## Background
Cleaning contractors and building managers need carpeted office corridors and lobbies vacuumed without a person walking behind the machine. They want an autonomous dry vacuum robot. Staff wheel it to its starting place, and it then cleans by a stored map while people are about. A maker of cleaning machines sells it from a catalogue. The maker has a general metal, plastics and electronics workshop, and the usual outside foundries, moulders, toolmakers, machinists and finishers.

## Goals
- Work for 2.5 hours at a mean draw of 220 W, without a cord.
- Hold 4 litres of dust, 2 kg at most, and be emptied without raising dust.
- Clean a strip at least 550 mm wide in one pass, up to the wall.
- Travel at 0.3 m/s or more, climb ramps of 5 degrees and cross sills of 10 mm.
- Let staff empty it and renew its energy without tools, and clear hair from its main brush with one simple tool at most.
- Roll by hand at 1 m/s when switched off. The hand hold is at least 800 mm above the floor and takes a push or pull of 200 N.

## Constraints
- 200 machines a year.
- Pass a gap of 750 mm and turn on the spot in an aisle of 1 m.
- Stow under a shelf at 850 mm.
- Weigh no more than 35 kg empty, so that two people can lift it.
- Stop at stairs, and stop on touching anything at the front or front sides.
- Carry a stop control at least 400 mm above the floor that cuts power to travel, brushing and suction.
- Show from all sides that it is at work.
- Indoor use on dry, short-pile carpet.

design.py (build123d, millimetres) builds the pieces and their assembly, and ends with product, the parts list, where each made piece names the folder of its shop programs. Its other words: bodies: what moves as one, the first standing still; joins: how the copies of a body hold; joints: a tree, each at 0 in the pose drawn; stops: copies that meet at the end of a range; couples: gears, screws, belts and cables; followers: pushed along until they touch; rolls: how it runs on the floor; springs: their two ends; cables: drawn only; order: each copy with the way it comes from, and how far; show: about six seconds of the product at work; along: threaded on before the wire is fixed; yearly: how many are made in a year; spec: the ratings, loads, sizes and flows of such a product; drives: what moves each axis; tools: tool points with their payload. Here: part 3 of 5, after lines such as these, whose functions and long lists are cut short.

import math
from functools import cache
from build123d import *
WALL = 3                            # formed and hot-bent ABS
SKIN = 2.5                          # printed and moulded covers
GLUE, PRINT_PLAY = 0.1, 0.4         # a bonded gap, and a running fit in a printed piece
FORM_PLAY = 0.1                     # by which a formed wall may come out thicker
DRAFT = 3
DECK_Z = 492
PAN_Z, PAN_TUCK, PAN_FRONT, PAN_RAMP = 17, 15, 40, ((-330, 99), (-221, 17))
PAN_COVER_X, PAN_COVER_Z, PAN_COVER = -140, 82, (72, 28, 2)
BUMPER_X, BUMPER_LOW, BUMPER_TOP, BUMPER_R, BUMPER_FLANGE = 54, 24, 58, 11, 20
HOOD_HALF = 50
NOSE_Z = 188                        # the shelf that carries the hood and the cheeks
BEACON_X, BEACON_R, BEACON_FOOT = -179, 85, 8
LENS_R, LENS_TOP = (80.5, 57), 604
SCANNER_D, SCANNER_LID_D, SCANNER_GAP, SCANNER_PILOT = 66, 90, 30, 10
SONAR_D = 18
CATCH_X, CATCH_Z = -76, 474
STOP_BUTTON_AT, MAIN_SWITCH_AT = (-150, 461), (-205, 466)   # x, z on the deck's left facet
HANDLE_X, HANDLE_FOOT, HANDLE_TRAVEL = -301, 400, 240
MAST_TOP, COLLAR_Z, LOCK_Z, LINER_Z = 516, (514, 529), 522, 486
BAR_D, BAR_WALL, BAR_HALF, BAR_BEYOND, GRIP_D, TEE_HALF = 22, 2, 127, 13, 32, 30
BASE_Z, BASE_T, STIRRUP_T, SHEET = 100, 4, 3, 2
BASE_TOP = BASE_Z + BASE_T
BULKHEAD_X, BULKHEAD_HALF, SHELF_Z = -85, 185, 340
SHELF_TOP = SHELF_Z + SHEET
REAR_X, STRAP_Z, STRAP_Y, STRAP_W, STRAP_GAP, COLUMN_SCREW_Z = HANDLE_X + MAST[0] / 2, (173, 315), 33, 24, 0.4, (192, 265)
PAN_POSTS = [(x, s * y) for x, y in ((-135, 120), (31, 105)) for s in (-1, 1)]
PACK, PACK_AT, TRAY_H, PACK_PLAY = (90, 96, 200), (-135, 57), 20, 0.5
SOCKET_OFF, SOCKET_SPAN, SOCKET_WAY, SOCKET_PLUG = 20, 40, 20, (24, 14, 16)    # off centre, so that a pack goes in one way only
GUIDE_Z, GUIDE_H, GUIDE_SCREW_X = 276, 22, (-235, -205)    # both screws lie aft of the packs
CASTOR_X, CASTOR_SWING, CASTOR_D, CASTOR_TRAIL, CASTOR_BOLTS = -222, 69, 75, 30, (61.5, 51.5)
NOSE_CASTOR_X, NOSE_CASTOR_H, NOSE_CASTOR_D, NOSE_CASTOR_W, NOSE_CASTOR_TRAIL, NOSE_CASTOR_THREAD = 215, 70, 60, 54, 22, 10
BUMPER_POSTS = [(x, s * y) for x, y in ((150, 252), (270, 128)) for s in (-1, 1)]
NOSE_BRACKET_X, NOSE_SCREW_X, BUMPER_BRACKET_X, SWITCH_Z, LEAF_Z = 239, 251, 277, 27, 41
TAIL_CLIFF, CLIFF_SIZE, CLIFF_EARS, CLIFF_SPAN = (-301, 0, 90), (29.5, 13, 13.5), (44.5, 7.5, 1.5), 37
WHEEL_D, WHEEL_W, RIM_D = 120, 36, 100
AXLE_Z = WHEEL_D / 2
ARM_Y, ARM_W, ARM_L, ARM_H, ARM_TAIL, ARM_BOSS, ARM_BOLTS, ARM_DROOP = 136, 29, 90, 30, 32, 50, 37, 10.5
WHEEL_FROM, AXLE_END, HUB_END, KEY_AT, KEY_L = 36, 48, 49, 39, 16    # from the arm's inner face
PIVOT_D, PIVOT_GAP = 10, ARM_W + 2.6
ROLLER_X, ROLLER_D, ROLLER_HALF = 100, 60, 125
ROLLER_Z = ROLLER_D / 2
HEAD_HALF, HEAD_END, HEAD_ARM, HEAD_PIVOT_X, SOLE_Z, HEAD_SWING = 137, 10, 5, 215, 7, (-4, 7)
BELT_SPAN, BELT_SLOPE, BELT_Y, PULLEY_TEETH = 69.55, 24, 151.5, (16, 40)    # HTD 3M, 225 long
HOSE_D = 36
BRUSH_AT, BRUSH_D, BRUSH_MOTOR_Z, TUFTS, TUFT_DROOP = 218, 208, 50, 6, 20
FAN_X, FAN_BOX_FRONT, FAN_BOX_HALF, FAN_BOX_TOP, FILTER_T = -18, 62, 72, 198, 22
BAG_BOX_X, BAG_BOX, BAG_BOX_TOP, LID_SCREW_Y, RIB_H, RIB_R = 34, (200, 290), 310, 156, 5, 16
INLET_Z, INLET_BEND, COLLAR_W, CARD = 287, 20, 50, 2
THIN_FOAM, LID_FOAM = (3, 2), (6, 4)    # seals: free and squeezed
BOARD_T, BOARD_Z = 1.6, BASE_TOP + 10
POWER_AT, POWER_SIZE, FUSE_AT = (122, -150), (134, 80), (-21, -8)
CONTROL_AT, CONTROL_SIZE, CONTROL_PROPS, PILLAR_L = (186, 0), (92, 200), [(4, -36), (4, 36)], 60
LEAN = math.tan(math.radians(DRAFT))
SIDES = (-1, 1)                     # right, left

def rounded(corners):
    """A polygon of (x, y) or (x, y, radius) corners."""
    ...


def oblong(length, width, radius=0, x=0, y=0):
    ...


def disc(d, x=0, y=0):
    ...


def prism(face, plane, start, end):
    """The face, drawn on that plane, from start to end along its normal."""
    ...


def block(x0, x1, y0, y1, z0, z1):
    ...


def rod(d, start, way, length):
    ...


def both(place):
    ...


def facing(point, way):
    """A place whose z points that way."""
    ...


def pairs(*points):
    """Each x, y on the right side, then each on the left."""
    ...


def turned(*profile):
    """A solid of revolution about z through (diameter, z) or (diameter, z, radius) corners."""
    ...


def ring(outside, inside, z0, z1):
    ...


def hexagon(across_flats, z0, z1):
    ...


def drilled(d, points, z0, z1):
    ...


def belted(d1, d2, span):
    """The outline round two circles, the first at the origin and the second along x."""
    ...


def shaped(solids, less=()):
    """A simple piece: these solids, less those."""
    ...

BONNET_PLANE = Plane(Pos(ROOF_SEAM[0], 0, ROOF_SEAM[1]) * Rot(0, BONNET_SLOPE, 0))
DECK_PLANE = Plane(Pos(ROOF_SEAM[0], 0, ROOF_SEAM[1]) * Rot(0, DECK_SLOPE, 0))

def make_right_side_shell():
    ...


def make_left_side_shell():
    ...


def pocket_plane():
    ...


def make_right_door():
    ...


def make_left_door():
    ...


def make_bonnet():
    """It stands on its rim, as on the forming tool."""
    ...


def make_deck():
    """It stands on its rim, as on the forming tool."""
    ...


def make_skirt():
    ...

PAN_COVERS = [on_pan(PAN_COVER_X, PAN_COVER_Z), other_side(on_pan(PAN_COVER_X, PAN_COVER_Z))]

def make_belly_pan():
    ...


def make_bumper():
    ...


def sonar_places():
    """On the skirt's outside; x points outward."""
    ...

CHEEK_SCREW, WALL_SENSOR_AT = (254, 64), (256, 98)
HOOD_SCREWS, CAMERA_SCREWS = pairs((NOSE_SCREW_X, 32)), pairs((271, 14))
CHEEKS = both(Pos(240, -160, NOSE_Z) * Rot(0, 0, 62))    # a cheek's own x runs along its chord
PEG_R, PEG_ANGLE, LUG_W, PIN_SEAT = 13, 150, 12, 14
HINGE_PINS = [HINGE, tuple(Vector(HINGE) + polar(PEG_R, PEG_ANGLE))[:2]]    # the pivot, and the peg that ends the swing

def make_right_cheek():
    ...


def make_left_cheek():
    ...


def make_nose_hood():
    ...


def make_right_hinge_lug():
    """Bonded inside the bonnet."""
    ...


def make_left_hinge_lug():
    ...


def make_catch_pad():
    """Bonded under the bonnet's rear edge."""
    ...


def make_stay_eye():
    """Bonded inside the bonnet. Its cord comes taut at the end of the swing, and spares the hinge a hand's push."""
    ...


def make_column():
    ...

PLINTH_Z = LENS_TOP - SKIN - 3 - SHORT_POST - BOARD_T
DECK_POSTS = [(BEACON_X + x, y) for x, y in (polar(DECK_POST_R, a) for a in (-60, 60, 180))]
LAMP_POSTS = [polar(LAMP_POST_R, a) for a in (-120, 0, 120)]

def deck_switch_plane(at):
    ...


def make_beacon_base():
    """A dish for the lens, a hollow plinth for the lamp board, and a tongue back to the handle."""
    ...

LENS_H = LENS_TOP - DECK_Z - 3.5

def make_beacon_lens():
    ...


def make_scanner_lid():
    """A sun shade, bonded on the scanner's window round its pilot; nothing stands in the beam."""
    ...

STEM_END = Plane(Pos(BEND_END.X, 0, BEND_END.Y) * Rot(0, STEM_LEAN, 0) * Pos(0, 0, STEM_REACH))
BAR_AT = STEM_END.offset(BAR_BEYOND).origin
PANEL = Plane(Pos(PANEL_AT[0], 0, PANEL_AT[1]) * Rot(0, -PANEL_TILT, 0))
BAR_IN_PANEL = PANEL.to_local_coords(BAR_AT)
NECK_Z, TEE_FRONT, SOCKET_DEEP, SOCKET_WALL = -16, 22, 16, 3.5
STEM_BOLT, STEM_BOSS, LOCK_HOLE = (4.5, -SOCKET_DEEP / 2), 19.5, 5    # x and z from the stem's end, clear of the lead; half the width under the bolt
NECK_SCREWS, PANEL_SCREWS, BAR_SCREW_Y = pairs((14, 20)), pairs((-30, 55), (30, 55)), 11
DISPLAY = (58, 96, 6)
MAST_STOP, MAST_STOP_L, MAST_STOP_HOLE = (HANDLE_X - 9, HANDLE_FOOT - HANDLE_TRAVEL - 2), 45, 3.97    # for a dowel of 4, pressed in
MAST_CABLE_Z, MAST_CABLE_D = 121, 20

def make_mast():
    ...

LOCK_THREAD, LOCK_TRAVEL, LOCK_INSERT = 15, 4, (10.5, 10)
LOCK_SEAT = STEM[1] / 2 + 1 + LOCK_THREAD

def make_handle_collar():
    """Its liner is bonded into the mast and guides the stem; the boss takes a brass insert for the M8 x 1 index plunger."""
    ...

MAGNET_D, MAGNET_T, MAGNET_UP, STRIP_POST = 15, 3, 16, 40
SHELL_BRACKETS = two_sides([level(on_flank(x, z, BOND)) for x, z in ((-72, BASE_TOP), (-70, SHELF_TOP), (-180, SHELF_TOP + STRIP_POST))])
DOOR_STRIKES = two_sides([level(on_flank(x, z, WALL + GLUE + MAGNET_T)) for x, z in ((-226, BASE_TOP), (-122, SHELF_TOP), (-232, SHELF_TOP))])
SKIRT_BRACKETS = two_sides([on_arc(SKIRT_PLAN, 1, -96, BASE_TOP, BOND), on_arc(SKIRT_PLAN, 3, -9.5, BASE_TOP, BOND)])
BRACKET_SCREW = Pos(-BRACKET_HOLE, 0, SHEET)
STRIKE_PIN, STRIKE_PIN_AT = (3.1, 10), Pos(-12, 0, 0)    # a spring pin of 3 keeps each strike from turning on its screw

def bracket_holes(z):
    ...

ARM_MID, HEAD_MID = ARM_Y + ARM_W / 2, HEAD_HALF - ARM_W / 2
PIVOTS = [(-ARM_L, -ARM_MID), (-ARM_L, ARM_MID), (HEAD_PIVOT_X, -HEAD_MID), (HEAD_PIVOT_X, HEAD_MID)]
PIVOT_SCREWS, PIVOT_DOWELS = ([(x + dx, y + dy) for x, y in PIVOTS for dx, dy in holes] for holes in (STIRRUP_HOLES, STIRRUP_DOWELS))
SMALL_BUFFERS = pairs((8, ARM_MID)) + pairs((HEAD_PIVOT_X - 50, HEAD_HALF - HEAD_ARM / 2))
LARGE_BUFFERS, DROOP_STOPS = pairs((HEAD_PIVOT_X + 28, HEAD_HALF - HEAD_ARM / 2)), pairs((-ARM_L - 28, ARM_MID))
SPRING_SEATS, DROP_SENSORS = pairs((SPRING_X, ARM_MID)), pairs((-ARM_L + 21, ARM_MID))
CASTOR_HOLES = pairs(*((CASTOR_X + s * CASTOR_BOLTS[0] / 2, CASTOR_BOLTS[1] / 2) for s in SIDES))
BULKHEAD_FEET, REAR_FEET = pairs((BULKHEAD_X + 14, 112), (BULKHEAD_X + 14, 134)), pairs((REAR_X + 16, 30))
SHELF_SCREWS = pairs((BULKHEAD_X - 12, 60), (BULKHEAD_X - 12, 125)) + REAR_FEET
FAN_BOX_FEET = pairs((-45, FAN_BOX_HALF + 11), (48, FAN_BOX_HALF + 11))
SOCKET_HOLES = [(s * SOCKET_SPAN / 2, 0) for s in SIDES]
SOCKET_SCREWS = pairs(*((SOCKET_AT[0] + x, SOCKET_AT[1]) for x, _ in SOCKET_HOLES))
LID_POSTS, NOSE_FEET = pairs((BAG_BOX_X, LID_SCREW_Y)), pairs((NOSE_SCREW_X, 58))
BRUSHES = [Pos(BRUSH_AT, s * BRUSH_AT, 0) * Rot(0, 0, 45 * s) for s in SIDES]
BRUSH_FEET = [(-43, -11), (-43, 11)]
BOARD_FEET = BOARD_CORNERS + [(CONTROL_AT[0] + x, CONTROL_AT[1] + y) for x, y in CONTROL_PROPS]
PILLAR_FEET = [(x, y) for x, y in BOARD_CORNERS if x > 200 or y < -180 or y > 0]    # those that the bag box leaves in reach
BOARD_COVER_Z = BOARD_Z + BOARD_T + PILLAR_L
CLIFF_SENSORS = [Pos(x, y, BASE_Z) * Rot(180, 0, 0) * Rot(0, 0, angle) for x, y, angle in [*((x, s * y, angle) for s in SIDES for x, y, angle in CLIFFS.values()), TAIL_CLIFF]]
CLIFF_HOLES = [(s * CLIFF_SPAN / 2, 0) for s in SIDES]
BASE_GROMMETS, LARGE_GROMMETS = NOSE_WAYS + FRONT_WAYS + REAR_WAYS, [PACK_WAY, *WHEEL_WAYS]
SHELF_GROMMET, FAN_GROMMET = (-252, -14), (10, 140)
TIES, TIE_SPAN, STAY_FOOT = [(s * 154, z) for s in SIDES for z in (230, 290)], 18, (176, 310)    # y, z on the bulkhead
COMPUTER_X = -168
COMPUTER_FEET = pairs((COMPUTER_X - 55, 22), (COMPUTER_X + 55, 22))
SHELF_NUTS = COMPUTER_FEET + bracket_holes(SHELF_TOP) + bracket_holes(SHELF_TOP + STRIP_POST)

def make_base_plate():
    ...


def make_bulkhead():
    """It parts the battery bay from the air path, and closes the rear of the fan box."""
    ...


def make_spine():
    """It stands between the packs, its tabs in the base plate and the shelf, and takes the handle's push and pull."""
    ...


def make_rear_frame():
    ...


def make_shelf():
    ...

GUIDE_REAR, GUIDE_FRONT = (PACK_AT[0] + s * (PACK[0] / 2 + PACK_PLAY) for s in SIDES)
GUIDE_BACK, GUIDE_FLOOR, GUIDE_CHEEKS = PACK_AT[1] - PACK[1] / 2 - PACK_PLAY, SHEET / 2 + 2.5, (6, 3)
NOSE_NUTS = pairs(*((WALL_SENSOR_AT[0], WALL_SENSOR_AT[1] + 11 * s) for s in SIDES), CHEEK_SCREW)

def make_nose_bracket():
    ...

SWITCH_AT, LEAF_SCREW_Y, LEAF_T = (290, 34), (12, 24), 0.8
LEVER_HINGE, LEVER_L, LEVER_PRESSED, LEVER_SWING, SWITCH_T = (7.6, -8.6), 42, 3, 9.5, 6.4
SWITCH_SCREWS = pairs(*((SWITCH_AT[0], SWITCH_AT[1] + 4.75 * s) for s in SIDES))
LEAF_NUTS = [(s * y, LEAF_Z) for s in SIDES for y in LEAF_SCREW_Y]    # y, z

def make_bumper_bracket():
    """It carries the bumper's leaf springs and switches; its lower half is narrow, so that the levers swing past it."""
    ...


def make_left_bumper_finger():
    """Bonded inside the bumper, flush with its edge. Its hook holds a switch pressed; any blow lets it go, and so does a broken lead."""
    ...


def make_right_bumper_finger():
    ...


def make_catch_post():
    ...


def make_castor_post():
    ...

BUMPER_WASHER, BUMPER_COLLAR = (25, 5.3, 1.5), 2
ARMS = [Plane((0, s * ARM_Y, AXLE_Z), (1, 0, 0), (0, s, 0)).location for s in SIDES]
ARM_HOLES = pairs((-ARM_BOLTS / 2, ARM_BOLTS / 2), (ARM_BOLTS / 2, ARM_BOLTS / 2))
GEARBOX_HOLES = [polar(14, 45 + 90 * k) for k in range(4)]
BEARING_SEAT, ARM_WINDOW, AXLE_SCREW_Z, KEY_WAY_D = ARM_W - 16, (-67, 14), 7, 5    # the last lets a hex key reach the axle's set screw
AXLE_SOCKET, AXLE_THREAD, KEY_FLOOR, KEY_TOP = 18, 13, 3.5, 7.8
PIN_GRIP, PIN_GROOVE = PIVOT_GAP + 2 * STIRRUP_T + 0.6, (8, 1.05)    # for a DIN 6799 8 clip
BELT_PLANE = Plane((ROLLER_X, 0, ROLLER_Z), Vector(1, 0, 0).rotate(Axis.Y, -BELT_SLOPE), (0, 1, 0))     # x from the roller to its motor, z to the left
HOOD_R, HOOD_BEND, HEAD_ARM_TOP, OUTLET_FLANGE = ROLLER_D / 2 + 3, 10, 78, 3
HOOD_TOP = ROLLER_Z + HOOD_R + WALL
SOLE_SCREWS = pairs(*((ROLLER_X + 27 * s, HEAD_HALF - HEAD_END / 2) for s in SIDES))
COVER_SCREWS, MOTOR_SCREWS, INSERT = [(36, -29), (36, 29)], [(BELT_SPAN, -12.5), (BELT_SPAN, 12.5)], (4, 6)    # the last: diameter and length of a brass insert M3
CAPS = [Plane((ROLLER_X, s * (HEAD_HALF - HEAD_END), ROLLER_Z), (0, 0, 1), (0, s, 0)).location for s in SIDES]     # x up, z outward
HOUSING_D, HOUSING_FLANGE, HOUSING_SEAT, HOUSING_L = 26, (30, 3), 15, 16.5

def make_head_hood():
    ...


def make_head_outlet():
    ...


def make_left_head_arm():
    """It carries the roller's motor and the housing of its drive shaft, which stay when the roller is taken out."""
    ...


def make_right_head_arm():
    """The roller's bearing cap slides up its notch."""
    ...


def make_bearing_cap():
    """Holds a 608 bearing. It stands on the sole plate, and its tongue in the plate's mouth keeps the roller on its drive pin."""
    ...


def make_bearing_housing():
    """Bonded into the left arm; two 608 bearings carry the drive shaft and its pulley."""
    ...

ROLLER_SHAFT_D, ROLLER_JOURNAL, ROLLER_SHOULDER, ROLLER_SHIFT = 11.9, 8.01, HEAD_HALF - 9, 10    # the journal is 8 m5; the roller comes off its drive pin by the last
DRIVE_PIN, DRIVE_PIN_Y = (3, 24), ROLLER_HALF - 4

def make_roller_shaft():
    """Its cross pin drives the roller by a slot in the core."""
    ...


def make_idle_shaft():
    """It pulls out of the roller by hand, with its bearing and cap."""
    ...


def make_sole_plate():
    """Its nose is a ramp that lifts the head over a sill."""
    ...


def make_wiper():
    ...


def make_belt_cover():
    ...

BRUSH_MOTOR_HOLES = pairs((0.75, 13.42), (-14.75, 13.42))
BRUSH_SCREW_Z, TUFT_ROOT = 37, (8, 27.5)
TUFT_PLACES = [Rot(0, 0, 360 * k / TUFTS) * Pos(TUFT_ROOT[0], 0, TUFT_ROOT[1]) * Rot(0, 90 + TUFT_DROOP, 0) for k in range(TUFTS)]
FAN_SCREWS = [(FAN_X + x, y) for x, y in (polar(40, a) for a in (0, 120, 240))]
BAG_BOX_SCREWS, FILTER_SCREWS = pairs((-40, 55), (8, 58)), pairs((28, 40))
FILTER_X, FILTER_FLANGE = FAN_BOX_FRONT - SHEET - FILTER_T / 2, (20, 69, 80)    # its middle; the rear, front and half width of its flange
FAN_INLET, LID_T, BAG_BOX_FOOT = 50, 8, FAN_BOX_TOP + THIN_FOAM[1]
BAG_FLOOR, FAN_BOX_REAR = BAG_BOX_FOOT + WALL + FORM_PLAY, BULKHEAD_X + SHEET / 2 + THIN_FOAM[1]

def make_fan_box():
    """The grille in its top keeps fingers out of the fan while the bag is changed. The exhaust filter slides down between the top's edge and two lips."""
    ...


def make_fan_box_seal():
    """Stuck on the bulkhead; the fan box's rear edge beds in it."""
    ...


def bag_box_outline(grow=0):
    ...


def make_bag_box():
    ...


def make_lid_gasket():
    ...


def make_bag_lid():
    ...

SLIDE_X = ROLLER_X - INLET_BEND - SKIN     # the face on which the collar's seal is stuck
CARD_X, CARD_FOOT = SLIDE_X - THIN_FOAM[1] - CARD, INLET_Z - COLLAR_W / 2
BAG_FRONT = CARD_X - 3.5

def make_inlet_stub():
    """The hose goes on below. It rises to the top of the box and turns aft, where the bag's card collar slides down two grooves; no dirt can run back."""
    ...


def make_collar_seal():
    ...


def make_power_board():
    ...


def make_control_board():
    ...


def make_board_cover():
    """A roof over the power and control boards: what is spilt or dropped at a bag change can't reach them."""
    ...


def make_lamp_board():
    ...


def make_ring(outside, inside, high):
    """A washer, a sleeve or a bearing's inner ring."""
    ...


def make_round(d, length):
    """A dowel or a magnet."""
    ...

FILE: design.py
@cache
def make_spring_pin(d, length):
    return shaped([ring(d, d - 1.2, 0, length)], [block(0, d, -0.2, 0.2, 0, length)])


@cache
def make_outer_ring(outside, inside, wide):
    return shaped([ring(outside, outside - 4, 0, wide), ring(outside - 4, inside, 0.3, wide - 0.3)])


@cache
def make_bush():
    return shaped([turned((PIVOT_D, 1), (18, 1), (18, 0), (12, 0), (12, -8.2), (11.4, -9), (PIVOT_D, -9))])


@cache
def make_e_clip():
    return shaped([ring(16, 8, 0, 1)], [prism(rounded([(0, -3.3), (3, -3.3), (9, -5.5), (9, 5.5), (3, 3.3), (0, 3.3)]), Plane.XY, 0, 1)])


@cache
def make_key():
    return shaped([prism(oblong(KEY_L, 4, 1.99), Plane.XY, 0, 4)])


@cache
def make_standoff(thread, flats, length, stud):
    return shaped([hexagon(flats, 0, length), *drilled(thread, [(0, 0)], -stud, 0)], drilled(thread, [(0, 0)], length - stud, length))


@cache
def make_buffer(d, thread):
    return shaped(drilled(d, [(0, 0)], -d, 0), drilled(thread, [(0, 0)], -thread, 0))


@cache
def make_grommet(hole, bore, sheet):
    """Slit, it goes round the leads once their plugs are through the hole."""
    body = turned((bore, 2), (hole + 4, 2, 0.9), (hole + 4, 0), (hole, 0), (hole, -sheet), (hole + 1.4, -sheet), (hole - 1, -sheet - 2.5), (bore, -sheet - 2.5))
    return shaped([body], [block(0, hole, -0.1, 0.1, -sheet - 3, 3)])


DROOP_STOP = (6, 10, 20)            # thread, across flats, length


@cache
def make_droop_stop():
    thread, flats, length = DROOP_STOP
    return shaped([hexagon(flats, -length, 0)], drilled(thread, [(0, 0)], -length, 0))


@cache
def make_thumb_screw(length):
    return shaped([turned((0, -length), (4, -length), (4, 0), (8, 0), (8, 6), (16, 6), (16, 9.5, 0.5), (0, 9.5))])


@cache
def make_coin_screw():
    return shaped([turned((0, -8), (4, -8), (4, 0), (10, 0), (10, 2, 0.8), (0, 2))], [block(-5, 5, -1, 1, 0.9, 2)])


# ---- Motors and drive parts, bought
def flatted_shaft(d, flat, start, end, cut):
    return shaped(drilled(d, [(0, 0)], start, end), [block(flat - d / 2, d, -d, d, end - cut, end)])


WHEEL_MOTOR_L, BRUSH_MOTOR_L, ROLLER_MOTOR_L = 110.5, 54.8, 80


@cache
def make_wheel_motor():
    body = turned((0, -WHEEL_MOTOR_L), (33, -WHEEL_MOTOR_L), (33, -96.5), (35.8, -96.5), (35.8, -39.5), (36, -39.5), (36, 0), (22, 0), (22, 2.5), (8.05, 2.5), (8.05, -10), (0, -10))
    return shaped([body], drilled(3, GEARBOX_HOLES, -7, 0))


@cache
def make_wheel_motor_shaft():
    return flatted_shaft(8, 7, -10, 20, 15)


@cache
def make_brush_motor():
    return shaped([*drilled(37, [(-7, 0)], -24, 0), *drilled(34.5, [(-7, 0)], -BRUSH_MOTOR_L, -24), *drilled(12, [(0, 0)], 0, 6)], [*drilled(6.05, [(0, 0)], -8, 6), *drilled(3, BRUSH_MOTOR_HOLES, -4.5, 0)])


@cache
def make_brush_motor_shaft():
    return flatted_shaft(6, 5.5, -8, 21, 12)


@cache
def make_roller_motor():
    body = turned((0, -ROLLER_MOTOR_L), (45, -ROLLER_MOTOR_L, 2), (45, 0, 1), (13, 0), (13, 4), (5.05, 4), (5.05, -20), (0, -20))
    return shaped([body], drilled(3, [(0, y) for _, y in MOTOR_SCREWS], -5, 0))


@cache
def make_roller_motor_shaft():
    return flatted_shaft(5, 4.5, -20, 24, 18)


# HTD 3M pulleys: bore, hub diameter and length, flange, over the teeth, set screw
MOTOR_PULLEY, ROLLER_PULLEY = (5, 12, 7, 18, 14.52, 3), (8, 20, 7.5, 42, 37.44, 4)
PULLEY_FLANGE, PULLEY_FACE = 1.2, 10.3


@cache
def make_pulley(sizes):
    bore, hub, length, flange, teeth, screw = sizes
    a, b = length + PULLEY_FLANGE, length + PULLEY_FLANGE + PULLEY_FACE
    body = turned((bore, 0), (hub, 0), (hub, length), (flange, length), (flange, a), (teeth, a), (teeth, b), (flange, b), (flange, b + PULLEY_FLANGE), (bore, b + PULLEY_FLANGE))
    return shaped([body], [rod(screw, (0, 0, length / 2), (1, 0, 0), hub)])


def make_belt():
    loop = lambda back: prism(belted(ROLLER_PULLEY[4] + back, MOTOR_PULLEY[4] + back, BELT_SPAN), Plane.XY, -4.5, 4.5)
    return shaped([loop(2.4)], [loop(0)])


ROLLER_CORE, ROLLER_COLLAR = 28, 9


def make_roller_brush():
    """Four rows of bristles wind half a turn round the core, which has a slot across its driven end."""
    rows = (disc(ROLLER_CORE) + oblong(2 * ROLLER_D, 5) + oblong(5, 2 * ROLLER_D)) & disc(ROLLER_D)
    bristles = Solid.extrude_linear_with_rotation(Pos(0, 0, ROLLER_COLLAR - ROLLER_HALF) * rows.face(), (0, 0, 0), (0, 0, 2 * (ROLLER_HALF - ROLLER_COLLAR)), 180)
    return shaped([bristles, *drilled(ROLLER_CORE + 2, [(0, 0)], -ROLLER_HALF, ROLLER_HALF)], [*drilled(12.05, [(0, 0)], -ROLLER_HALF, ROLLER_HALF), block(-20, 20, -1.7, 1.7, DRIVE_PIN_Y - DRIVE_PIN[0] / 2, ROLLER_HALF)])


TUFT_D, TUFT_GLUED, TUFT_PRESS = (4.9, 8.6), 14, 0.2


@cache
def make_tuft():
    root, tip = TUFT_D
    end = Plane(TUFT_PLACES[0].inverse() * Pos(BRUSH_D / 2, 0, tip / 2 - TUFT_PRESS) * Rot(0, 90, 0))
    path = Edge.make_spline([(0, 0, TUFT_GLUED), end.origin], tangents=[(0, 0, 1), end.z_dir])
    rings = [Wire.make_circle((root + (tip - root) * k / 4) / 2, Plane(path @ (k / 4), (0, 1, 0), path % (k / 4))) for k in range(5)]
    return shaped([Solid.extrude(Face(rings[0]), (0, 0, -TUFT_GLUED)), Solid.make_loft(rings)])


FAN_D, FAN_H = 100, 70


def make_fan():
    """Air comes in at the top and leaves by the slots round the side."""
    case = turned((0, -FAN_H), (56, -FAN_H, 3), (56, -36), (FAN_D, -36, 4), (FAN_D, 0, 3), (FAN_INLET, 0), (FAN_INLET, -10), (FAN_D - 6, -10), (FAN_D - 6, -32), (8.05, -32), (8.05, -50), (0, -50))
    slots = [Rot(0, 0, 60 * k + 30) * block(44, 52, -16, 16, -29, -13) for k in range(6)]
    return shaped([case], slots + drilled(4, [(x - FAN_X, y) for x, y in FAN_SCREWS], -9, 0))


def make_fan_impeller():
    return shaped([*drilled(8, [(0, 0)], -50, -22), *drilled(88, [(0, 0)], -30, -28), *(Rot(0, 0, 40 * k) * block(16, 42, 8, 9.2, -28, -12) for k in range(9))])


HOSE_Z = (HOOD_TOP + OUTLET_FLANGE + 1, BAG_BOX_FOOT - 4)


def make_hose():
    low, high = HOSE_Z
    ribs = [(HOSE_D + 3 + 2 * (k % 2), low + 18 + 3 * k) for k in range(31)]
    cuff = 0.95 * HOSE_D    # it stretches over the stubs
    return shaped([turned((cuff, low), (HOSE_D + 5, low), (HOSE_D + 5, low + 17), *ribs, (HOSE_D + 5, high - 17), (HOSE_D + 5, high), (cuff, high))])


FOAM_T = 12


def make_foam_filter():
    return shaped([prism(oblong(72, 100, 14, FAN_X), Plane.XY, BAG_FLOOR, BAG_FLOOR + FOAM_T)])


def make_paper_bag():
    """It folds round the riser."""
    low, half, bore = BAG_FLOOR + FOAM_T, COLLAR_W / 2, HOSE_D - 4
    outline = lambda z, inset: (Pos(0, 0, z) * bag_box_outline(-WALL - RIB_H - 0.5 - inset - (BAG_BOX_TOP - z) * LEAN)).outer_wire()
    body = lambda inset: Solid.make_loft([outline(low + inset, inset), outline(BAG_BOX_TOP - inset, inset)], ruled=True) - block(BAG_FRONT - inset, 200, -half - 6 - inset, half + 6 + inset, 0, 400)
    card = [block(CARD_X, CARD_X + CARD, -half, half, CARD_FOOT, BAG_BOX_TOP), prism(oblong(32, 30, 1, CARD_X + 16), Plane.XY, BAG_BOX_TOP - CARD, BAG_BOX_TOP), rod(bore + 8, (BAG_FRONT, 0, INLET_Z), (1, 0, 0), CARD_X - BAG_FRONT)]
    flap = Pos(BAG_FRONT - 0.25, 0, INLET_Z + bore / 2 + 2) * Rot(0, 70, 0) * block(-0.25, 0.25, -HOSE_D / 2, HOSE_D / 2, -HOSE_D, 0)
    return shaped([shaped([body(0), *card], [body(0.5), rod(bore, (BAG_FRONT - 1, 0, INLET_Z), (1, 0, 0), 10), *drilled(18, [(CARD_X + 18, 0)], BAG_BOX_TOP - CARD, BAG_BOX_TOP)]), flap])


def make_exhaust_filter():
    """A cassette that lifts out by its rib, through the bag box's floor, once the bag is out. Its foam edge, 3 thick, is squeezed by 1."""
    half, (rear, front, wide), face = FAN_BOX_HALF - SHEET + 1, FILTER_FLANGE, FILTER_X + FILTER_T / 2
    flange = prism(oblong(front - rear, 2 * wide, 6, (front + rear) / 2), Plane.XY, BAG_FLOOR, BAG_FLOOR + SKIN)
    pleats = [block(face - 14, face, y - 1.5, y + 1.5, BASE_TOP + 6, FAN_BOX_TOP - 8) for y in range(-56, 57, 8)]
    return shaped([prism(oblong(FILTER_T, 2 * half, 4, FILTER_X), Plane.XY, BASE_TOP, BAG_FLOOR), flange, block(FILTER_X - 2, FILTER_X + 2, -25, 25, BAG_FLOOR, BAG_FLOOR + FOAM_T - 1)],
                  pleats + drilled(4.5, FILTER_SCREWS, BAG_FLOOR, BAG_FLOOR + SKIN))


# ---- Castors, bought
CASTOR_PLATE, CASTOR_RACE = 2.5, 9


def make_castor_plate():
    return shaped([prism(oblong(77, 67, 6), Plane.XY, -CASTOR_PLATE, 0), ring(50, 14.1, -CASTOR_PLATE - CASTOR_RACE, -CASTOR_PLATE)], drilled(8.2, [(x - CASTOR_X, y) for x, y in CASTOR_HOLES], -3, 0))


def make_castor_fork():
    top, axle = -CASTOR_PLATE - CASTOR_RACE, CASTOR_D / 2 - BASE_Z
    leg = rounded([(20, top), (-26, top), (-CASTOR_TRAIL - 12, axle - 12, 9), (-CASTOR_TRAIL + 8, axle - 12, 9), (20, top - 14)])
    return shaped([prism(oblong(48, 37, 4, -2), Plane.XY, top - 2.5, top), *drilled(14, [(0, 0)], top, -CASTOR_PLATE), *(prism(leg, Plane.XZ, s * 16, s * 18.5) for s in SIDES), rod(8, (-CASTOR_TRAIL, -18.5, axle), (0, 1, 0), 37)])


def make_castor_wheel():
    half = [(8.1, 15.9), (20, 15.9), (24, 6), (54, 6), (58, 12.5), (CASTOR_D, 12.5, 6)]
    return shaped([turned(*half, *((d, -z, *r) for d, z, *r in half[::-1]))])


def make_nose_castor_stem():
    return shaped([turned((0, -30), (8, -30), (8, -4), (16, -4), (16, 0), (NOSE_CASTOR_THREAD, 0), (NOSE_CASTOR_THREAD, 15), (0, 15))])


def make_nose_castor_hood():
    axle = Vector(-NOSE_CASTOR_TRAIL, 0, NOSE_CASTOR_D / 2 - NOSE_CASTOR_H)
    web = rod(NOSE_CASTOR_D - 4, axle - (0, 8.3, 0), (0, 1, 0), 16.6)
    return shaped([web, *drilled(16, [(0, 0)], axle.Z, -4)], [*drilled(8.05, [(0, 0)], -30, 0), rod(8.1, axle - (0, 10, 0), (0, 1, 0), 20)])


def make_nose_castor_wheels():
    half = [(8, 8.5), (NOSE_CASTOR_D, 8.5, 2), (NOSE_CASTOR_D, NOSE_CASTOR_W / 2, 6), (0, NOSE_CASTOR_W / 2)]
    return shaped([turned(*half, *((d, -z, *r) for d, z, *r in half[::-1]))])


# ---- Supply, switches and sensors, bought
@cache
def make_battery_pack():
    """Its underside takes the socket with play and a lead-in, each end has a pocket for the latch, and its outer side a finger grip."""
    case = prism(oblong(*PACK[:2], 8), Plane.XY, 0, PACK[2])
    length, wide, deep = SOCKET_PLUG
    way = lambda grow, z: (Pos(0, SOCKET_OFF, z) * oblong(length + 2 * grow, wide + 2 * grow)).outer_wire()
    socket = [prism(oblong(56, 24, 4, 0, SOCKET_OFF), Plane.XY, 0, 8), Solid.make_loft([way(3, 8), way(1, 10), way(1, deep + 1)], ruled=True)]
    latches = [rod(5.5, (s * PACK[0] / 2, 0, GUIDE_Z - BASE_TOP - SHEET), (-s, 0, 0), 5) for s in SIDES]
    return shaped([case.fillet(3, case.edges().filter_by(Plane.XY))], [*socket, *latches, prism(oblong(60, 24, 8, 0, PACK[2] - 35), Plane.XZ, PACK[1] / 2 - 14, PACK[1] / 2)])


@cache
def make_pack_socket():
    return shaped([prism(oblong(52, 20, 4), Plane.XY, 0, 4), prism(oblong(*SOCKET_PLUG[:2]), Plane.XY, 4, SOCKET_PLUG[2])], drilled(4.5, SOCKET_HOLES, 0, 4))


def make_computer():
    fins = [block(-48, 48, y - 1.5, y + 1.5, 24, 30) for y in range(-30, 31, 6)]
    return shaped([prism(oblong(122, 60, 4), Plane.XY, 0, SHEET), prism(oblong(100, 76, 4), Plane.XY, 0, 30)], fins + drilled(4.5, [(x - COMPUTER_X, y) for x, y in COMPUTER_FEET], 0, SHEET))


SCANNER_FLANGE = SKIN + 3


def make_scanner():
    """z = 0 is the top of the beacon's lens."""
    body = turned((0, -36), (62, -36, 3), (62, -SCANNER_FLANGE), (92, -SCANNER_FLANGE), (92, -SKIN), (SCANNER_D, -SKIN), (SCANNER_D, 1), (20.1, 1), (20.1, -12), (0, -12))
    return shaped([body], drilled(4.5, LAMP_POSTS, -SCANNER_FLANGE, 0))


def make_scanner_window():
    """Fixed, and clear to the laser all round."""
    top = SCANNER_GAP + SHEET + GLUE
    return shaped([turned((SCANNER_D - 3, 1), (SCANNER_D, 1), (SCANNER_D, SCANNER_GAP), (SCANNER_PILOT, SCANNER_GAP), (SCANNER_PILOT, top), (0, top), (0, SCANNER_GAP - 2), (SCANNER_D - 3, SCANNER_GAP - 2))])


def make_scanner_head():
    d = SCANNER_D - 6
    body = turned((0, -12), (20, -12), (20, 1.5), (d, 1.5), (d, SCANNER_GAP - 3.5, 3), (0, SCANNER_GAP - 3.5))
    return shaped([body], [rod(12, (d / 2 - 7, s * 8, SCANNER_GAP / 2), (1, 0, 0), 8) for s in SIDES])


def make_camera():
    return shaped([block(-8, 9, -22, 22, 0, 16)], [*drilled(3, [(0, y) for _, y in CAMERA_SCREWS], 0, 5), *(rod(7, (8, y, 8.5), (1, 0, 0), 2) for y in (-13, 0, 13))])


@cache
def make_infrared_sensor():
    return shaped([block(-6, 6, -15, 15, 0, 12)], [*drilled(3.2, pairs((0, 11)), 0, 12), *(rod(6, (5, s * 4, 8), (1, 0, 0), 2) for s in SIDES)])


@cache
def make_cliff_sensor():
    """It looks along z."""
    length, wide, high = CLIFF_SIZE
    return shaped([prism(oblong(length, wide), Plane.XY, 0, high), prism(oblong(*CLIFF_EARS[:2], 3.7), Plane.XY, 0, CLIFF_EARS[2])],
                  [*drilled(3.2, CLIFF_HOLES, 0, high), *drilled(7, [(-10, 0), (10, 0)], high - 1, high)])


@cache
def make_sonar():
    return shaped([turned((0, -22), (SONAR_D - GLUE, -22), (SONAR_D - GLUE, 0), (SONAR_D + 4, 0), (SONAR_D + 4, 1.5, 1), (14, 1.5), (14, 1), (0, 1))])


DROP_SENSOR_Z, DROP_SENSOR_L = AXLE_Z + ARM_H / 2 + 1.2, 45    # set by its thread; it lets go at 8 degrees of droop, more than a sill or a ramp gives


@cache
def make_bumper_switch():
    terminals = [block(-9.3, -2.9, y - 0.25, y + 0.25, 1.6, 4.8) for y in (-8, 0.8, 8)]
    return shaped([block(-2.9, 7.3, -9.9, 9.9, 0, SWITCH_T), *terminals], drilled(2.35, pairs((0, 4.75)), 0, SWITCH_T) + drilled(1.3, [LEVER_HINGE], 1.3, 5.1))


@cache
def make_switch_lever():
    return shaped([*drilled(1.2, [LEVER_HINGE], 1.4, 5), Pos(LEVER_HINGE) * Rot(0, 0, -LEVER_PRESSED) * block(-0.15, 0.15, 0, LEVER_L, 1.4, 5)])


STOP_TRAVEL = 5


def make_stop_button():
    return shaped([turned((0, -20), (22, -20), (22, 0), (29.5, 0), (29.5, 11, 1), (16.1, 11), (16.1, -STOP_TRAVEL), (0, -STOP_TRAVEL))])


def make_stop_button_head():
    return shaped([turned((0, 0), (16, 0), (16, 20), (28, 20), (40, 26), (40, 36, 4), (20, 39), (0, 39))])


def make_stop_contacts():
    return shaped([block(-10, 10, -19, 19, -47, -20)])


def make_main_switch():
    return shaped([turned((0, -17), (23, -17), (23, 0), (26, 0), (26, 2.2, 1), (19.4, 2.2), (19.4, -9.65), (0, -9.65)), *(block(-3.15, 3.15, s * 3.5 - 0.4, s * 3.5 + 0.4, -25, -17) for s in SIDES)])

def make_main_switch_rocker():
    return shaped([Solid.make_sphere(9.6)], [prism(rounded([(-11, 2.2), (0, 3.6), (11, 6.6), (11, 10), (-11, 10)]), Plane.YZ, -11, 11)])


@cache
def make_lock_body():
    return shaped([hexagon(10, 0, 5), *drilled(8, [(0, 0)], -LOCK_THREAD, 0)], drilled(4, [(0, 0)], -LOCK_THREAD, 5))


@cache
def make_lock_pin():
    tip = -LOCK_THREAD - LOCK_TRAVEL
    return shaped([turned((0, tip), (3.96, tip), (3.96, 5), (11, 5), (11, 14), (18, 17), (18, 22, 2), (0, 22))])


GRIP_L = BAR_HALF + 3 - TEE_HALF


@cache
def make_grip():
    bore = BAR_D - 0.7      # it stretches over the bar
    return shaped([turned((bore, 0), (GRIP_D, 0, 1), (GRIP_D, GRIP_L, 5), (0, GRIP_L), (0, GRIP_L - 3), (bore, GRIP_L - 3))])


def make_display():
    return shaped([prism(oblong(*DISPLAY[:2], 2), Plane.XY, -DISPLAY[2], 0)])


# ---- Where the copies stand: those of the right side first
HERE, OVER = Location(), Rot(180, 0, 0)


def upright(points, z):
    return [Pos(x, y, z) for x, y in points]


def inverted(points, z):
    return [Pos(x, y, z) * OVER for x, y in points]


def within(frames, places):
    return [frame * place for frame in frames for place in places]


def across(x, y, z):
    """On both sides, z pointing outward."""
    return [Plane((x, s * y, z), (1, 0, 0), (0, s, 0)).location for s in SIDES]


def pivot_bushes(x, middle):
    return [Plane((x, s * middle + k * ARM_W / 2, AXLE_Z), (1, 0, 0), (0, k, 0)).location for s in SIDES for k in SIDES]


OUTWARD = Rot(0, 90, 0)             # turns z to where x was
PIVOT_PINS = [Plane((x, y + math.copysign(PIVOT_GAP / 2 + STIRRUP_T, y), AXLE_Z), (0, 0, 1), (0, -y, 0)).location for x, y in PIVOTS]
AXLE_BEARINGS = within(ARMS, [Pos(0, 0, BEARING_SEAT + 8 * k) for k in range(2)])
ROLLER_BEARINGS = [*across(ROLLER_X, ROLLER_SHOULDER, ROLLER_Z), CAPS[1] * Pos(0, 0, HOUSING_SEAT - 7)]
BRUSH_MOTORS = within(BRUSHES, inverted([(0, 0)], BRUSH_MOTOR_Z))
BRACKETS = SHELL_BRACKETS + DOOR_STRIKES + SKIRT_BRACKETS
PACKS = [Pos(x, y, BASE_TOP) * Rot(0, 0, 180 * (y > 0)) for x, y in pairs(PACK_AT)]
ROLLER = BELT_PLANE.location
ROLLER_MOTOR_AT = ROLLER * Pos(BELT_SPAN, 0, HEAD_HALF - HEAD_ARM)
PULLEY_AT = {sizes: ROLLER * Pos(x, 0, BELT_Y) * turn * Pos(0, 0, -sizes[2] - PULLEY_FLANGE - PULLEY_FACE / 2) for sizes, x, turn in ((ROLLER_PULLEY, 0, OVER), (MOTOR_PULLEY, BELT_SPAN, HERE))}
CASTOR, NOSE_CASTOR = Pos(CASTOR_X, 0, BASE_Z), Pos(NOSE_CASTOR_X, 0, NOSE_CASTOR_H)
SWITCHES = [Pos(SWITCH_AT[0], -SWITCH_AT[1], SWITCH_Z) * Rot(0, 0, 180), Pos(*SWITCH_AT, SWITCH_Z + SWITCH_T) * Rot(0, 180, 0)]
WALL_SENSORS = upright(pairs(WALL_SENSOR_AT), NOSE_Z)
BEACON = Pos(BEACON_X, 0, 0)
STOP_BUTTON, MAIN_SWITCH = deck_switch_plane(STOP_BUTTON_AT).offset(1.5 * FORM_PLAY).location, deck_switch_plane(MAIN_SWITCH_AT).location
LOCK = facing((HANDLE_X, LOCK_SEAT, LOCK_Z), (0, 1, 0))
LOCKS = [LOCK, *(facing((GUIDE_REAR - LOCK_THREAD, s * PACK_AT[1], GUIDE_Z), (-1, 0, 0)) for s in SIDES)]    # the handle's, then the packs'
FAN = Pos(FAN_X, 0, FAN_BOX_TOP - SHEET - THIN_FOAM[1])
DOOR_CUP = pocket_plane().location
DOOR_MAGNETS = within(DOOR_STRIKES, [Pos(-MAGNET_UP * LEAN, 0, MAGNET_UP) * Rot(0, 90 - DRAFT, 0)])
STEM_BOLT_ENDS = within([STEM_END.location], across(STEM_BOLT[0], STEM_BOSS, STEM_BOLT[1]))
# Threads in thin sheet are clinch nuts: by size and by the piece that they are pressed into
CLINCHED = {
    4: {"Nose bracket": upright(NOSE_FEET, BASE_TOP + SHEET),
        "Bulkhead": inverted(SHELF_SCREWS[:4], SHELF_Z - SHEET), "Fan box": upright(BAG_BOX_SCREWS + FILTER_SCREWS, FAN_BOX_TOP), "Shelf": inverted(SHELF_NUTS, SHELF_Z)},
    3: {"Nose bracket": inverted(NOSE_NUTS, NOSE_Z - SHEET),
        "Bumper bracket": [facing((BUMPER_BRACKET_X - SHEET / 2, y, z), (-1, 0, 0)) for y, z in LEAF_NUTS]}}

PLACES = {
    # Wheel drives
    "Wheel arm": ARMS,
    "Motor plate": within(ARMS, [Pos(0, 0, -BASE_T)]),
    "Wheel motor": within(ARMS, [Pos(0, 0, -BASE_T)]),
    "Wheel motor shaft": within(ARMS, [Pos(0, 0, -BASE_T) * Rot(0, 0, 90)]),
    "Gearbox screw": within(ARMS, upright(GEARBOX_HOLES, 0)),
    "Wheel axle": ARMS,
    "Axle set screw": within(ARMS, [facing((0, 11, AXLE_SCREW_Z), (0, 1, 0))]),
    "Axle bearing outer": AXLE_BEARINGS,
    "Axle bearing inner": AXLE_BEARINGS,
    "Bearing retainer": within(ARMS, [Pos(0, 0, ARM_W)]),
    "Arm screw": within(ARMS, upright(ARM_HOLES, ARM_W + SHEET)),
    "Key": within(ARMS, [Plane((0, KEY_FLOOR, KEY_AT), (0, 0, 1), (0, 1, 0)).location]),
    "Wheel hub": within(ARMS, [Rot(0, 0, 90)]),
    "Tyre": within(ARMS, [Pos(0, 0, WHEEL_FROM + WHEEL_W / 2)]),
    "Hub washer": within(ARMS, [Pos(0, 0, HUB_END)]),
    "Hub screw": within(ARMS, [Pos(0, 0, HUB_END + BASE_T)]),
    "Arm bush": pivot_bushes(-ARM_L, ARM_MID),
    "Lower spring peg": upright(SPRING_SEATS, AXLE_Z + ARM_H / 2),
    "Upper spring peg": inverted(SPRING_SEATS, BASE_Z),
    "Arm spring": upright(SPRING_SEATS, AXLE_Z + ARM_H / 2),
    "Pivot bracket": upright(PIVOTS, AXLE_Z),
    "Pivot screw": inverted(PIVOT_SCREWS, BASE_Z - STIRRUP_T),
    "Pivot dowel": inverted(PIVOT_DOWELS, BASE_TOP),
    "Pivot pin": PIVOT_PINS,
    "Pivot clip": within(PIVOT_PINS, [Pos(0, 0, PIN_GRIP + 0.025)]),
    "Small buffer": upright(SMALL_BUFFERS, BASE_Z),
    "Small buffer washer": upright(SMALL_BUFFERS, BASE_TOP),
    "Small buffer screw": upright(SMALL_BUFFERS, BASE_TOP + 0.8),
    "Large buffer": upright(LARGE_BUFFERS, BASE_Z),
    "Droop stop": upright(DROOP_STOPS, BASE_Z),
    "Large buffer washer": upright(DROOP_STOPS + LARGE_BUFFERS, BASE_TOP),
    "Large buffer screw": upright(DROOP_STOPS + LARGE_BUFFERS, BASE_TOP + 1.6),
    "Drop sensor": upright(DROP_SENSORS, DROP_SENSOR_Z),
    "Drop sensor nut": upright(DROP_SENSORS, BASE_TOP),
    "Castor bolt": inverted(CASTOR_HOLES, BASE_Z - CASTOR_PLATE),
    "Castor nut": upright(CASTOR_HOLES, BASE_TOP),
    "Castor post screw": upright([(NOSE_CASTOR_X, 0)], BASE_TOP),
    # Head and side brushes
    "Head bush": pivot_bushes(HEAD_PIVOT_X, HEAD_MID),
    "Head insert": within([ROLLER], upright(COVER_SCREWS, HEAD_HALF)),
    "Sole insert": inverted(SOLE_SCREWS, SOLE_Z),
    "Roller bearing outer": ROLLER_BEARINGS,
    "Roller bearing inner": ROLLER_BEARINGS,
    "Roller pulley screw": [PULLEY_AT[ROLLER_PULLEY] * Pos(10, 0, ROLLER_PULLEY[2] / 2) * OUTWARD],
    "Motor pulley screw": [PULLEY_AT[MOTOR_PULLEY] * Pos(6, 0, MOTOR_PULLEY[2] / 2) * OUTWARD],
    "Roller motor washer": within([ROLLER], upright(MOTOR_SCREWS, HEAD_HALF)),
    "Roller motor screw": within([ROLLER], upright(MOTOR_SCREWS, HEAD_HALF + 0.5)),
    "Belt cover screw": within([ROLLER], upright(COVER_SCREWS, HEAD_HALF + 3)),
    "Sole screw": inverted(SOLE_SCREWS, SOLE_Z - SHEET),
    "Brush bracket": BRUSHES,
    "Brush bracket screw": within(BRUSHES, inverted(BRUSH_FEET, BASE_Z - SHEET)),
    "Brush motor": BRUSH_MOTORS,
    "Brush motor shaft": BRUSH_MOTORS,
    "Brush motor screw": within(BRUSHES, inverted(BRUSH_MOTOR_HOLES, BRUSH_MOTOR_Z - SHEET)),
    "Brush hub": BRUSHES,
    "Brush set screw": within(BRUSHES, [Pos(8.5, 0, BRUSH_SCREW_Z) * OUTWARD]),
    "Tuft": within(BRUSHES, TUFT_PLACES),
    # Bumper
    "Bumper post": upright(BUMPER_POSTS, BUMPER_TOP - WALL),
    "Bumper post screw": upright(BUMPER_POSTS, BASE_TOP),
    "Bumper washer": inverted(BUMPER_POSTS, BUMPER_TOP - WALL),
    "Bumper screw": inverted(BUMPER_POSTS, BUMPER_TOP - WALL - BUMPER_WASHER[2]),
    "Bumper leaf": [Pos(0, 0, LEAF_Z) * OVER, Pos(0, 0, LEAF_Z)],
    "Leaf screw": [Pos(BUMPER_BRACKET_X + SHEET / 2 + LEAF_T, y, z) * OUTWARD for y, z in LEAF_NUTS],
    "Bumper switch": SWITCHES,
    "Switch lever": SWITCHES,
    "Switch screw": upright(SWITCH_SCREWS, SWITCH_Z + SWITCH_T),
    "Cliff sensor": CLIFF_SENSORS,
    "Cliff screw": within(CLIFF_SENSORS, upright(CLIFF_HOLES, CLIFF_EARS[2])),
    "Infrared sensor": WALL_SENSORS,
    "Sensor screw": within(WALL_SENSORS, upright(pairs((0, 11)), 12)),
    "Nose bracket screw": inverted(NOSE_FEET, BASE_Z - SHEET),
    # Frame, air path and supply
    "Clinch nut": sum(CLINCHED[4].values(), []),
    "Small clinch nut": sum(CLINCHED[3].values(), []),
    "Cable tie": [Pos(BULKHEAD_X - SHEET / 2, y, z) for y, z in TIES],
    "Frame screw": upright(BULKHEAD_FEET + FAN_BOX_FEET, BASE_TOP + SHEET),
    "Rear frame screw": upright(REAR_FEET, BASE_TOP + BASE_T),
    "Shelf screw": upright(SHELF_SCREWS, SHELF_TOP),
    "Mast strap": [Pos(REAR_X, 0, z) for z in STRAP_Z],
    "Strap screw": [facing((REAR_X - STRAP_GAP - SHEET, s * STRAP_Y, z), (-1, 0, 0)) for z in STRAP_Z for s in SIDES],
    "Cover bracket": BRACKETS,
    "Bracket screw": within(BRACKETS, [BRACKET_SCREW]),
    "Bracket standoff": upright(bracket_holes(SHELF_TOP + STRIP_POST), SHELF_TOP),
    "Pack tray": PACKS,
    "Pack socket": within(PACKS, [Pos(0, SOCKET_OFF, SHEET)]),
    "Socket screw": upright(SOCKET_SCREWS, BASE_TOP + SHEET + 4),
    "Battery pack": within(PACKS, [Pos(0, 0, SHEET)]),
    "Pack guide": [Pos(0, 0, GUIDE_Z) * OVER, Pos(0, 0, GUIDE_Z)],
    "Guide screw": [across(x, GUIDE_FLOOR, GUIDE_Z)[0] for x in GUIDE_SCREW_X],
    "Guide nut": [across(x, GUIDE_FLOOR, GUIDE_Z)[1] for x in GUIDE_SCREW_X],
    "Lock insert": within(LOCKS, [OVER]),
    "Lock body": LOCKS,
    "Lock pin": LOCKS,
    "Board standoff": upright(BOARD_FEET, BASE_TOP),
    "Board pillar": upright(PILLAR_FEET, BOARD_Z + BOARD_T),
    "Board screw": upright([foot for foot in BOARD_FEET if foot not in PILLAR_FEET], BOARD_Z + BOARD_T),
    "Board cover screw": upright(PILLAR_FEET, BOARD_COVER_Z + WALL),
    "Computer screw": upright(COMPUTER_FEET, SHELF_TOP + SHEET),
    "Base grommet": upright(BASE_GROMMETS, BASE_TOP) + [facing((REAR_X + BASE_T, 0, MAST_CABLE_Z), (1, 0, 0))],    # the last is in the rear frame
    "Large grommet": upright(LARGE_GROMMETS, BASE_TOP),
    "Small grommet": [facing((FAN_GROMMET[0], -FAN_BOX_HALF, FAN_GROMMET[1]), (0, -1, 0)), Pos(*SHELF_GROMMET, SHELF_TOP)],
    "Filter screw": upright(FILTER_SCREWS, BAG_FLOOR + SKIN),
    "Fan ring": upright([(FAN_X, 0)], FAN_BOX_TOP - SHEET - THIN_FOAM[0]) + upright([(FAN_X, 0)], FAN_BOX_TOP),
    "Fan spacer": inverted(FAN_SCREWS, FAN_BOX_TOP - SHEET),
    "Fan screw": upright(FAN_SCREWS, FAN_BOX_TOP),
    "Bag box screw": upright(BAG_BOX_SCREWS, BAG_FLOOR),
    "Lid post": upright(LID_POSTS, BASE_TOP),
    "Lid post screw": inverted(LID_POSTS, BASE_Z),
    "Thumb screw": upright(LID_POSTS, BAG_BOX_TOP + LID_FOAM[1] + LID_T),
    "Deck post": upright(DECK_POSTS, SHELF_TOP),
    "Deck post screw": inverted(DECK_POSTS + [(CATCH_X, 0)], SHELF_Z),
    # Covers and beacon
    "Pan post": upright(PAN_POSTS, PAN_Z + WALL),
    "Pan post screw": upright(PAN_POSTS, BASE_TOP),
    "Pan screw": inverted(PAN_POSTS, PAN_Z),
    "Pan cover": PAN_COVERS,
    "Pan cover screw": within(PAN_COVERS, [Pos(0, 0, PAN_COVER[2])]),
    "Pan cover nut": within(PAN_COVERS, inverted([(0, 0)], -WALL - FORM_PLAY)),
    "Sonar": within(sonar_places(), [OUTWARD]),
    "Door cup": both(DOOR_CUP),
    "Door magnet": DOOR_MAGNETS,
    "Door shoe": DOOR_MAGNETS,
    "Strike pin": within(DOOR_STRIKES, [STRIKE_PIN_AT * Pos(0, 0, SHEET + 2) * OVER]),
    "Column screw": [facing((REAR_X + BASE_T, s * STRAP_Y, z), (1, 0, 0)) for z in COLUMN_SCREW_Z for s in SIDES],
    "Hood screw": inverted(HOOD_SCREWS, NOSE_Z - SHEET),
    "Camera screw": inverted(CAMERA_SCREWS, NOSE_Z),
    "Cheek screw": upright(pairs(CHEEK_SCREW), NOSE_Z + 4),
    "Hinge pin": [facing((x, s * (HOOD_HALF - PIN_SEAT), z), (0, s, 0)) for s in SIDES for x, z in HINGE_PINS],
    "Beacon screw": upright(DECK_POSTS, DECK_Z + 3),
    "Lamp post": within([BEACON], upright(LAMP_POSTS, PLINTH_Z + BOARD_T)),
    "Lamp post screw": within([BEACON], inverted(LAMP_POSTS, PLINTH_Z - 2)),
    "Scanner screw": within([BEACON], upright(LAMP_POSTS, LENS_TOP)),
    # Handle
    "Stem screw": STEM_BOLT_ENDS[:1],
    "Stem nut": STEM_BOLT_ENDS[1:],
    "Bar screw": within([PANEL.location], [Pos(TEE_FRONT, s * BAR_SCREW_Y, BAR_IN_PANEL.Z) * OUTWARD for s in SIDES]),
    "Neck screw": within([PANEL.location], upright(NECK_SCREWS, NECK_Z + SKIN)),
    "Panel screw": within([PANEL.location], inverted(PANEL_SCREWS, -7)),
    "Grip": across(BAR_AT.X, TEE_HALF, BAR_AT.Z),
}
# Each of these screws that is in metal and has no lock nut is set with a removable thread locker; the coin and thumb screws are not
SCREWS = {
    "Gearbox screw": "ISO4762 M3x10", "Axle set screw": "ISO4026 M6x8", "Arm screw": "ISO7380 M4x35", "Hub screw": "ISO7380 M5x12", "Lower spring peg": "ISO4762 M6x12", "Upper spring peg": "ISO4762 M6x8",
    "Pivot screw": "ISO7380 M4x8", "Small buffer screw": "ISO7380 M4x8", "Large buffer screw": "ISO7380 M6x10", "Castor bolt": "ISO7380 M8x20", "Castor post screw": "ISO7380 M10x12",
    "Roller pulley screw": "ISO4026 M4x6", "Motor pulley screw": "ISO4026 M3x4", "Roller motor screw": "ISO7380 M3x10", "Belt cover screw": "ISO7380 M3x8",
    "Brush bracket screw": "ISO7380 M4x6", "Brush motor screw": "ISO7380 M3x6", "Brush set screw": "ISO4026 M4x6", "Bumper post screw": "ISO7380 M5x12",
    "Bumper screw": "ISO7380 M5x10", "Leaf screw": "ISO7380 M3x5", "Switch screw": "ISO4762 M2x10", "Sensor screw": "ISO7380 M3x16", "Nose bracket screw": "ISO7380 M4x12", "Frame screw": "ISO7380 M4x6", "Rear frame screw": "ISO7380 M4x8",
    "Shelf screw": "ISO7380 M4x8", "Strap screw": "ISO7380 M4x8", "Bracket screw": "ISO7380 M4x8", "Socket screw": "ISO7380 M4x10", "Board screw": "ISO7380 M3x6", "Computer screw": "ISO7380 M4x8",
    "Fan screw": "ISO7380 M4x12", "Bag box screw": "ISO7380 M4x8", "Lid post screw": "ISO7380 M4x12", "Deck post screw": "ISO7380 M4x12", "Pan post screw": "ISO7380 M4x12", "Pan screw": "ISO7380 M4x12",
    "Column screw": "TAPPING 3.9x16", "Hood screw": "TAPPING 2.9x9.5", "Camera screw": "ISO7380 M3x6", "Cheek screw": "ISO7380 M3x8", "Beacon screw": "ISO7380 M4x16", "Lamp post screw": "ISO7380 M4x12",
    "Scanner screw": "ISO7380 M4x16", "Stem screw": "ISO7380 M4x45", "Bar screw": "TAPPING 3.9x22", "Cliff screw": "ISO7380 M3x5", "Pan cover screw": "ISO7380 M8x16",
    "Guide screw": "ISO4762 M4x12", "Board cover screw": "ISO7380 M3x8", "Neck screw": "TAPPING 3.9x13", "Panel screw": "TAPPING 2.9x13",
}


if __name__ == "__main__":
    assembly = Compound(children=[
        make_base_plate(),  # Base plate-1
        make_bulkhead(),  # Bulkhead-1
        make_spine(),  # Spine-1
        make_rear_frame(),  # Rear frame-1
        make_shelf(),  # Shelf-1
        make_nose_bracket(),  # Nose bracket-1
        make_bumper_bracket(),  # Bumper bracket-1
        CASTOR * make_castor_plate(),  # Castor plate-1
        CASTOR * make_castor_fork(),  # Castor fork-1
        facing((CASTOR_X - CASTOR_TRAIL, 0, CASTOR_D / 2), (0, 1, 0)) * make_castor_wheel(),  # Castor wheel-1
        NOSE_CASTOR * make_castor_post(),  # Castor post-1
        NOSE_CASTOR * make_nose_castor_stem(),  # Nose castor stem-1
        NOSE_CASTOR * make_nose_castor_hood(),  # Nose castor hood-1
        facing((NOSE_CASTOR_X - NOSE_CASTOR_TRAIL, 0, NOSE_CASTOR_D / 2), (0, 1, 0)) * make_nose_castor_wheels(),  # Nose castor wheels-1
        make_head_hood(),  # Head hood-1
        Pos(ROLLER_X, 0, HOOD_TOP) * make_head_outlet(),  # Head outlet-1
        make_right_head_arm(),  # Right head arm-1
        make_left_head_arm(),  # Left head arm-1
        ROLLER * make_roller_shaft(),  # Roller shaft-1
        ROLLER * Pos(-DRIVE_PIN[1] / 2, 0, DRIVE_PIN_Y) * OUTWARD * make_spring_pin(*DRIVE_PIN),  # Drive pin-1
        ROLLER * OVER * make_idle_shaft(),  # Idle shaft-1
        CAPS[0] * make_bearing_cap(),  # Bearing cap-1
        CAPS[1] * make_bearing_housing(),  # Bearing housing-1
        ROLLER * make_roller_brush(),  # Roller brush-1
        ROLLER_MOTOR_AT * make_roller_motor(),  # Roller motor-1
        ROLLER_MOTOR_AT * make_roller_motor_shaft(),  # Roller motor shaft-1
        PULLEY_AT[ROLLER_PULLEY] * make_pulley(ROLLER_PULLEY),  # Roller pulley-1
        PULLEY_AT[MOTOR_PULLEY] * make_pulley(MOTOR_PULLEY),  # Motor pulley-1
        ROLLER * Pos(0, 0, BELT_Y) * make_belt(),  # Belt-1
        ROLLER * Pos(0, 0, HEAD_HALF) * make_belt_cover(),  # Belt cover-1
        make_sole_plate(),  # Sole plate-1
        Plane((ROLLER_X - HOOD_R - WALL - 0.02, 0, 12.5), (0, 1, 0), (-1, 0, 0)).location * make_wiper(),  # Wiper-1
        Pos(ROLLER_X, 0, 0) * make_hose(),  # Hose-1
        make_fan_box(),  # Fan box-1
        FAN * make_fan(),  # Fan-1
        FAN * make_fan_impeller(),  # Fan impeller-1
        Plane.YZ.offset(BULKHEAD_X + SHEET / 2).location * make_fan_box_seal(),  # Fan box seal-1
        make_exhaust_filter(),  # Exhaust filter-1
        make_bag_box(),  # Bag box-1
        make_inlet_stub(),  # Inlet stub-1
        facing((SLIDE_X, 0, INLET_Z), (-1, 0, 0)) * make_collar_seal(),  # Collar seal-1
        make_foam_filter(),  # Foam filter-1
        make_paper_bag(),  # Paper bag-1
        Pos(0, 0, BAG_BOX_TOP) * make_lid_gasket(),  # Lid gasket-1
        Pos(0, 0, BAG_BOX_TOP + LID_FOAM[1]) * make_bag_lid(),  # Bag lid-1
        Pos(*POWER_AT, BOARD_Z) * make_power_board(),  # Power board-1
        Pos(*CONTROL_AT, BOARD_Z) * make_control_board(),  # Control board-1
        Pos(0, 0, BOARD_COVER_Z) * make_board_cover(),  # Board cover-1
        Pos(COMPUTER_X, 0, SHELF_TOP) * make_computer(),  # Computer-1
        make_bumper(),  # Bumper-1
        make_right_bumper_finger(),  # Right bumper finger-1
        make_left_bumper_finger(),  # Left bumper finger-1
        make_belly_pan(),  # Belly pan-1
        make_skirt(),  # Skirt-1
        make_right_side_shell(),  # Right side shell-1
        make_left_side_shell(),  # Left side shell-1
        make_right_door(),  # Right door-1
        make_left_door(),  # Left door-1
        make_column(),  # Column-1
        DECK_PLANE.location * make_deck(),  # Deck-1
        BONNET_PLANE.location * make_bonnet(),  # Bonnet-1
        CHEEKS[0] * make_right_cheek(),  # Right cheek-1
        CHEEKS[1] * make_left_cheek(),  # Left cheek-1
        make_nose_hood(),  # Nose hood-1
        Pos(CAMERA_SCREWS[0][0], 0, NOSE_Z + SKIN) * make_camera(),  # Camera-1
        make_right_hinge_lug(),  # Right hinge lug-1
        make_left_hinge_lug(),  # Left hinge lug-1
        Pos(CATCH_X, 0, SHELF_TOP) * make_catch_post(),  # Catch post-1
        make_catch_pad(),  # Catch pad-1
        make_stay_eye(),  # Stay eye-1
        Pos(CATCH_X, 0, CATCH_Z) * make_round(10, 3),  # Catch magnet-1
        STOP_BUTTON * make_stop_button(),  # Stop button-1
        STOP_BUTTON * make_stop_button_head(),  # Stop button head-1
        STOP_BUTTON * Pos(0, 0, -WALL - 6.5) * make_ring(29, 22, 6),  # Stop button nut-1
        STOP_BUTTON * make_stop_contacts(),  # Stop contacts-1
        MAIN_SWITCH * make_main_switch(),  # Main switch-1
        MAIN_SWITCH * make_main_switch_rocker(),  # Main switch rocker-1
        BEACON * Pos(0, 0, DECK_Z) * make_beacon_base(),  # Beacon base-1
        BEACON * Pos(0, 0, PLINTH_Z) * make_lamp_board(),  # Lamp board-1
        BEACON * Pos(0, 0, LENS_TOP - LENS_H) * make_beacon_lens(),  # Beacon lens-1
        BEACON * Pos(0, 0, LENS_TOP) * make_scanner(),  # Scanner-1
        BEACON * Pos(0, 0, LENS_TOP) * make_scanner_head(),  # Scanner head-1
        BEACON * Pos(0, 0, LENS_TOP) * make_scanner_window(),  # Scanner window-1
        BEACON * Pos(0, 0, LENS_TOP + SCANNER_GAP + GLUE) * make_scanner_lid(),  # Scanner lid-1
        make_mast(),  # Mast-1
        facing((MAST_STOP[0], -MAST_STOP_L / 2, MAST_STOP[1]), (0, 1, 0)) * make_round(4, MAST_STOP_L),  # Mast stop-1
        Pos(HANDLE_X, 0, 0) * make_handle_collar(),  # Handle collar-1
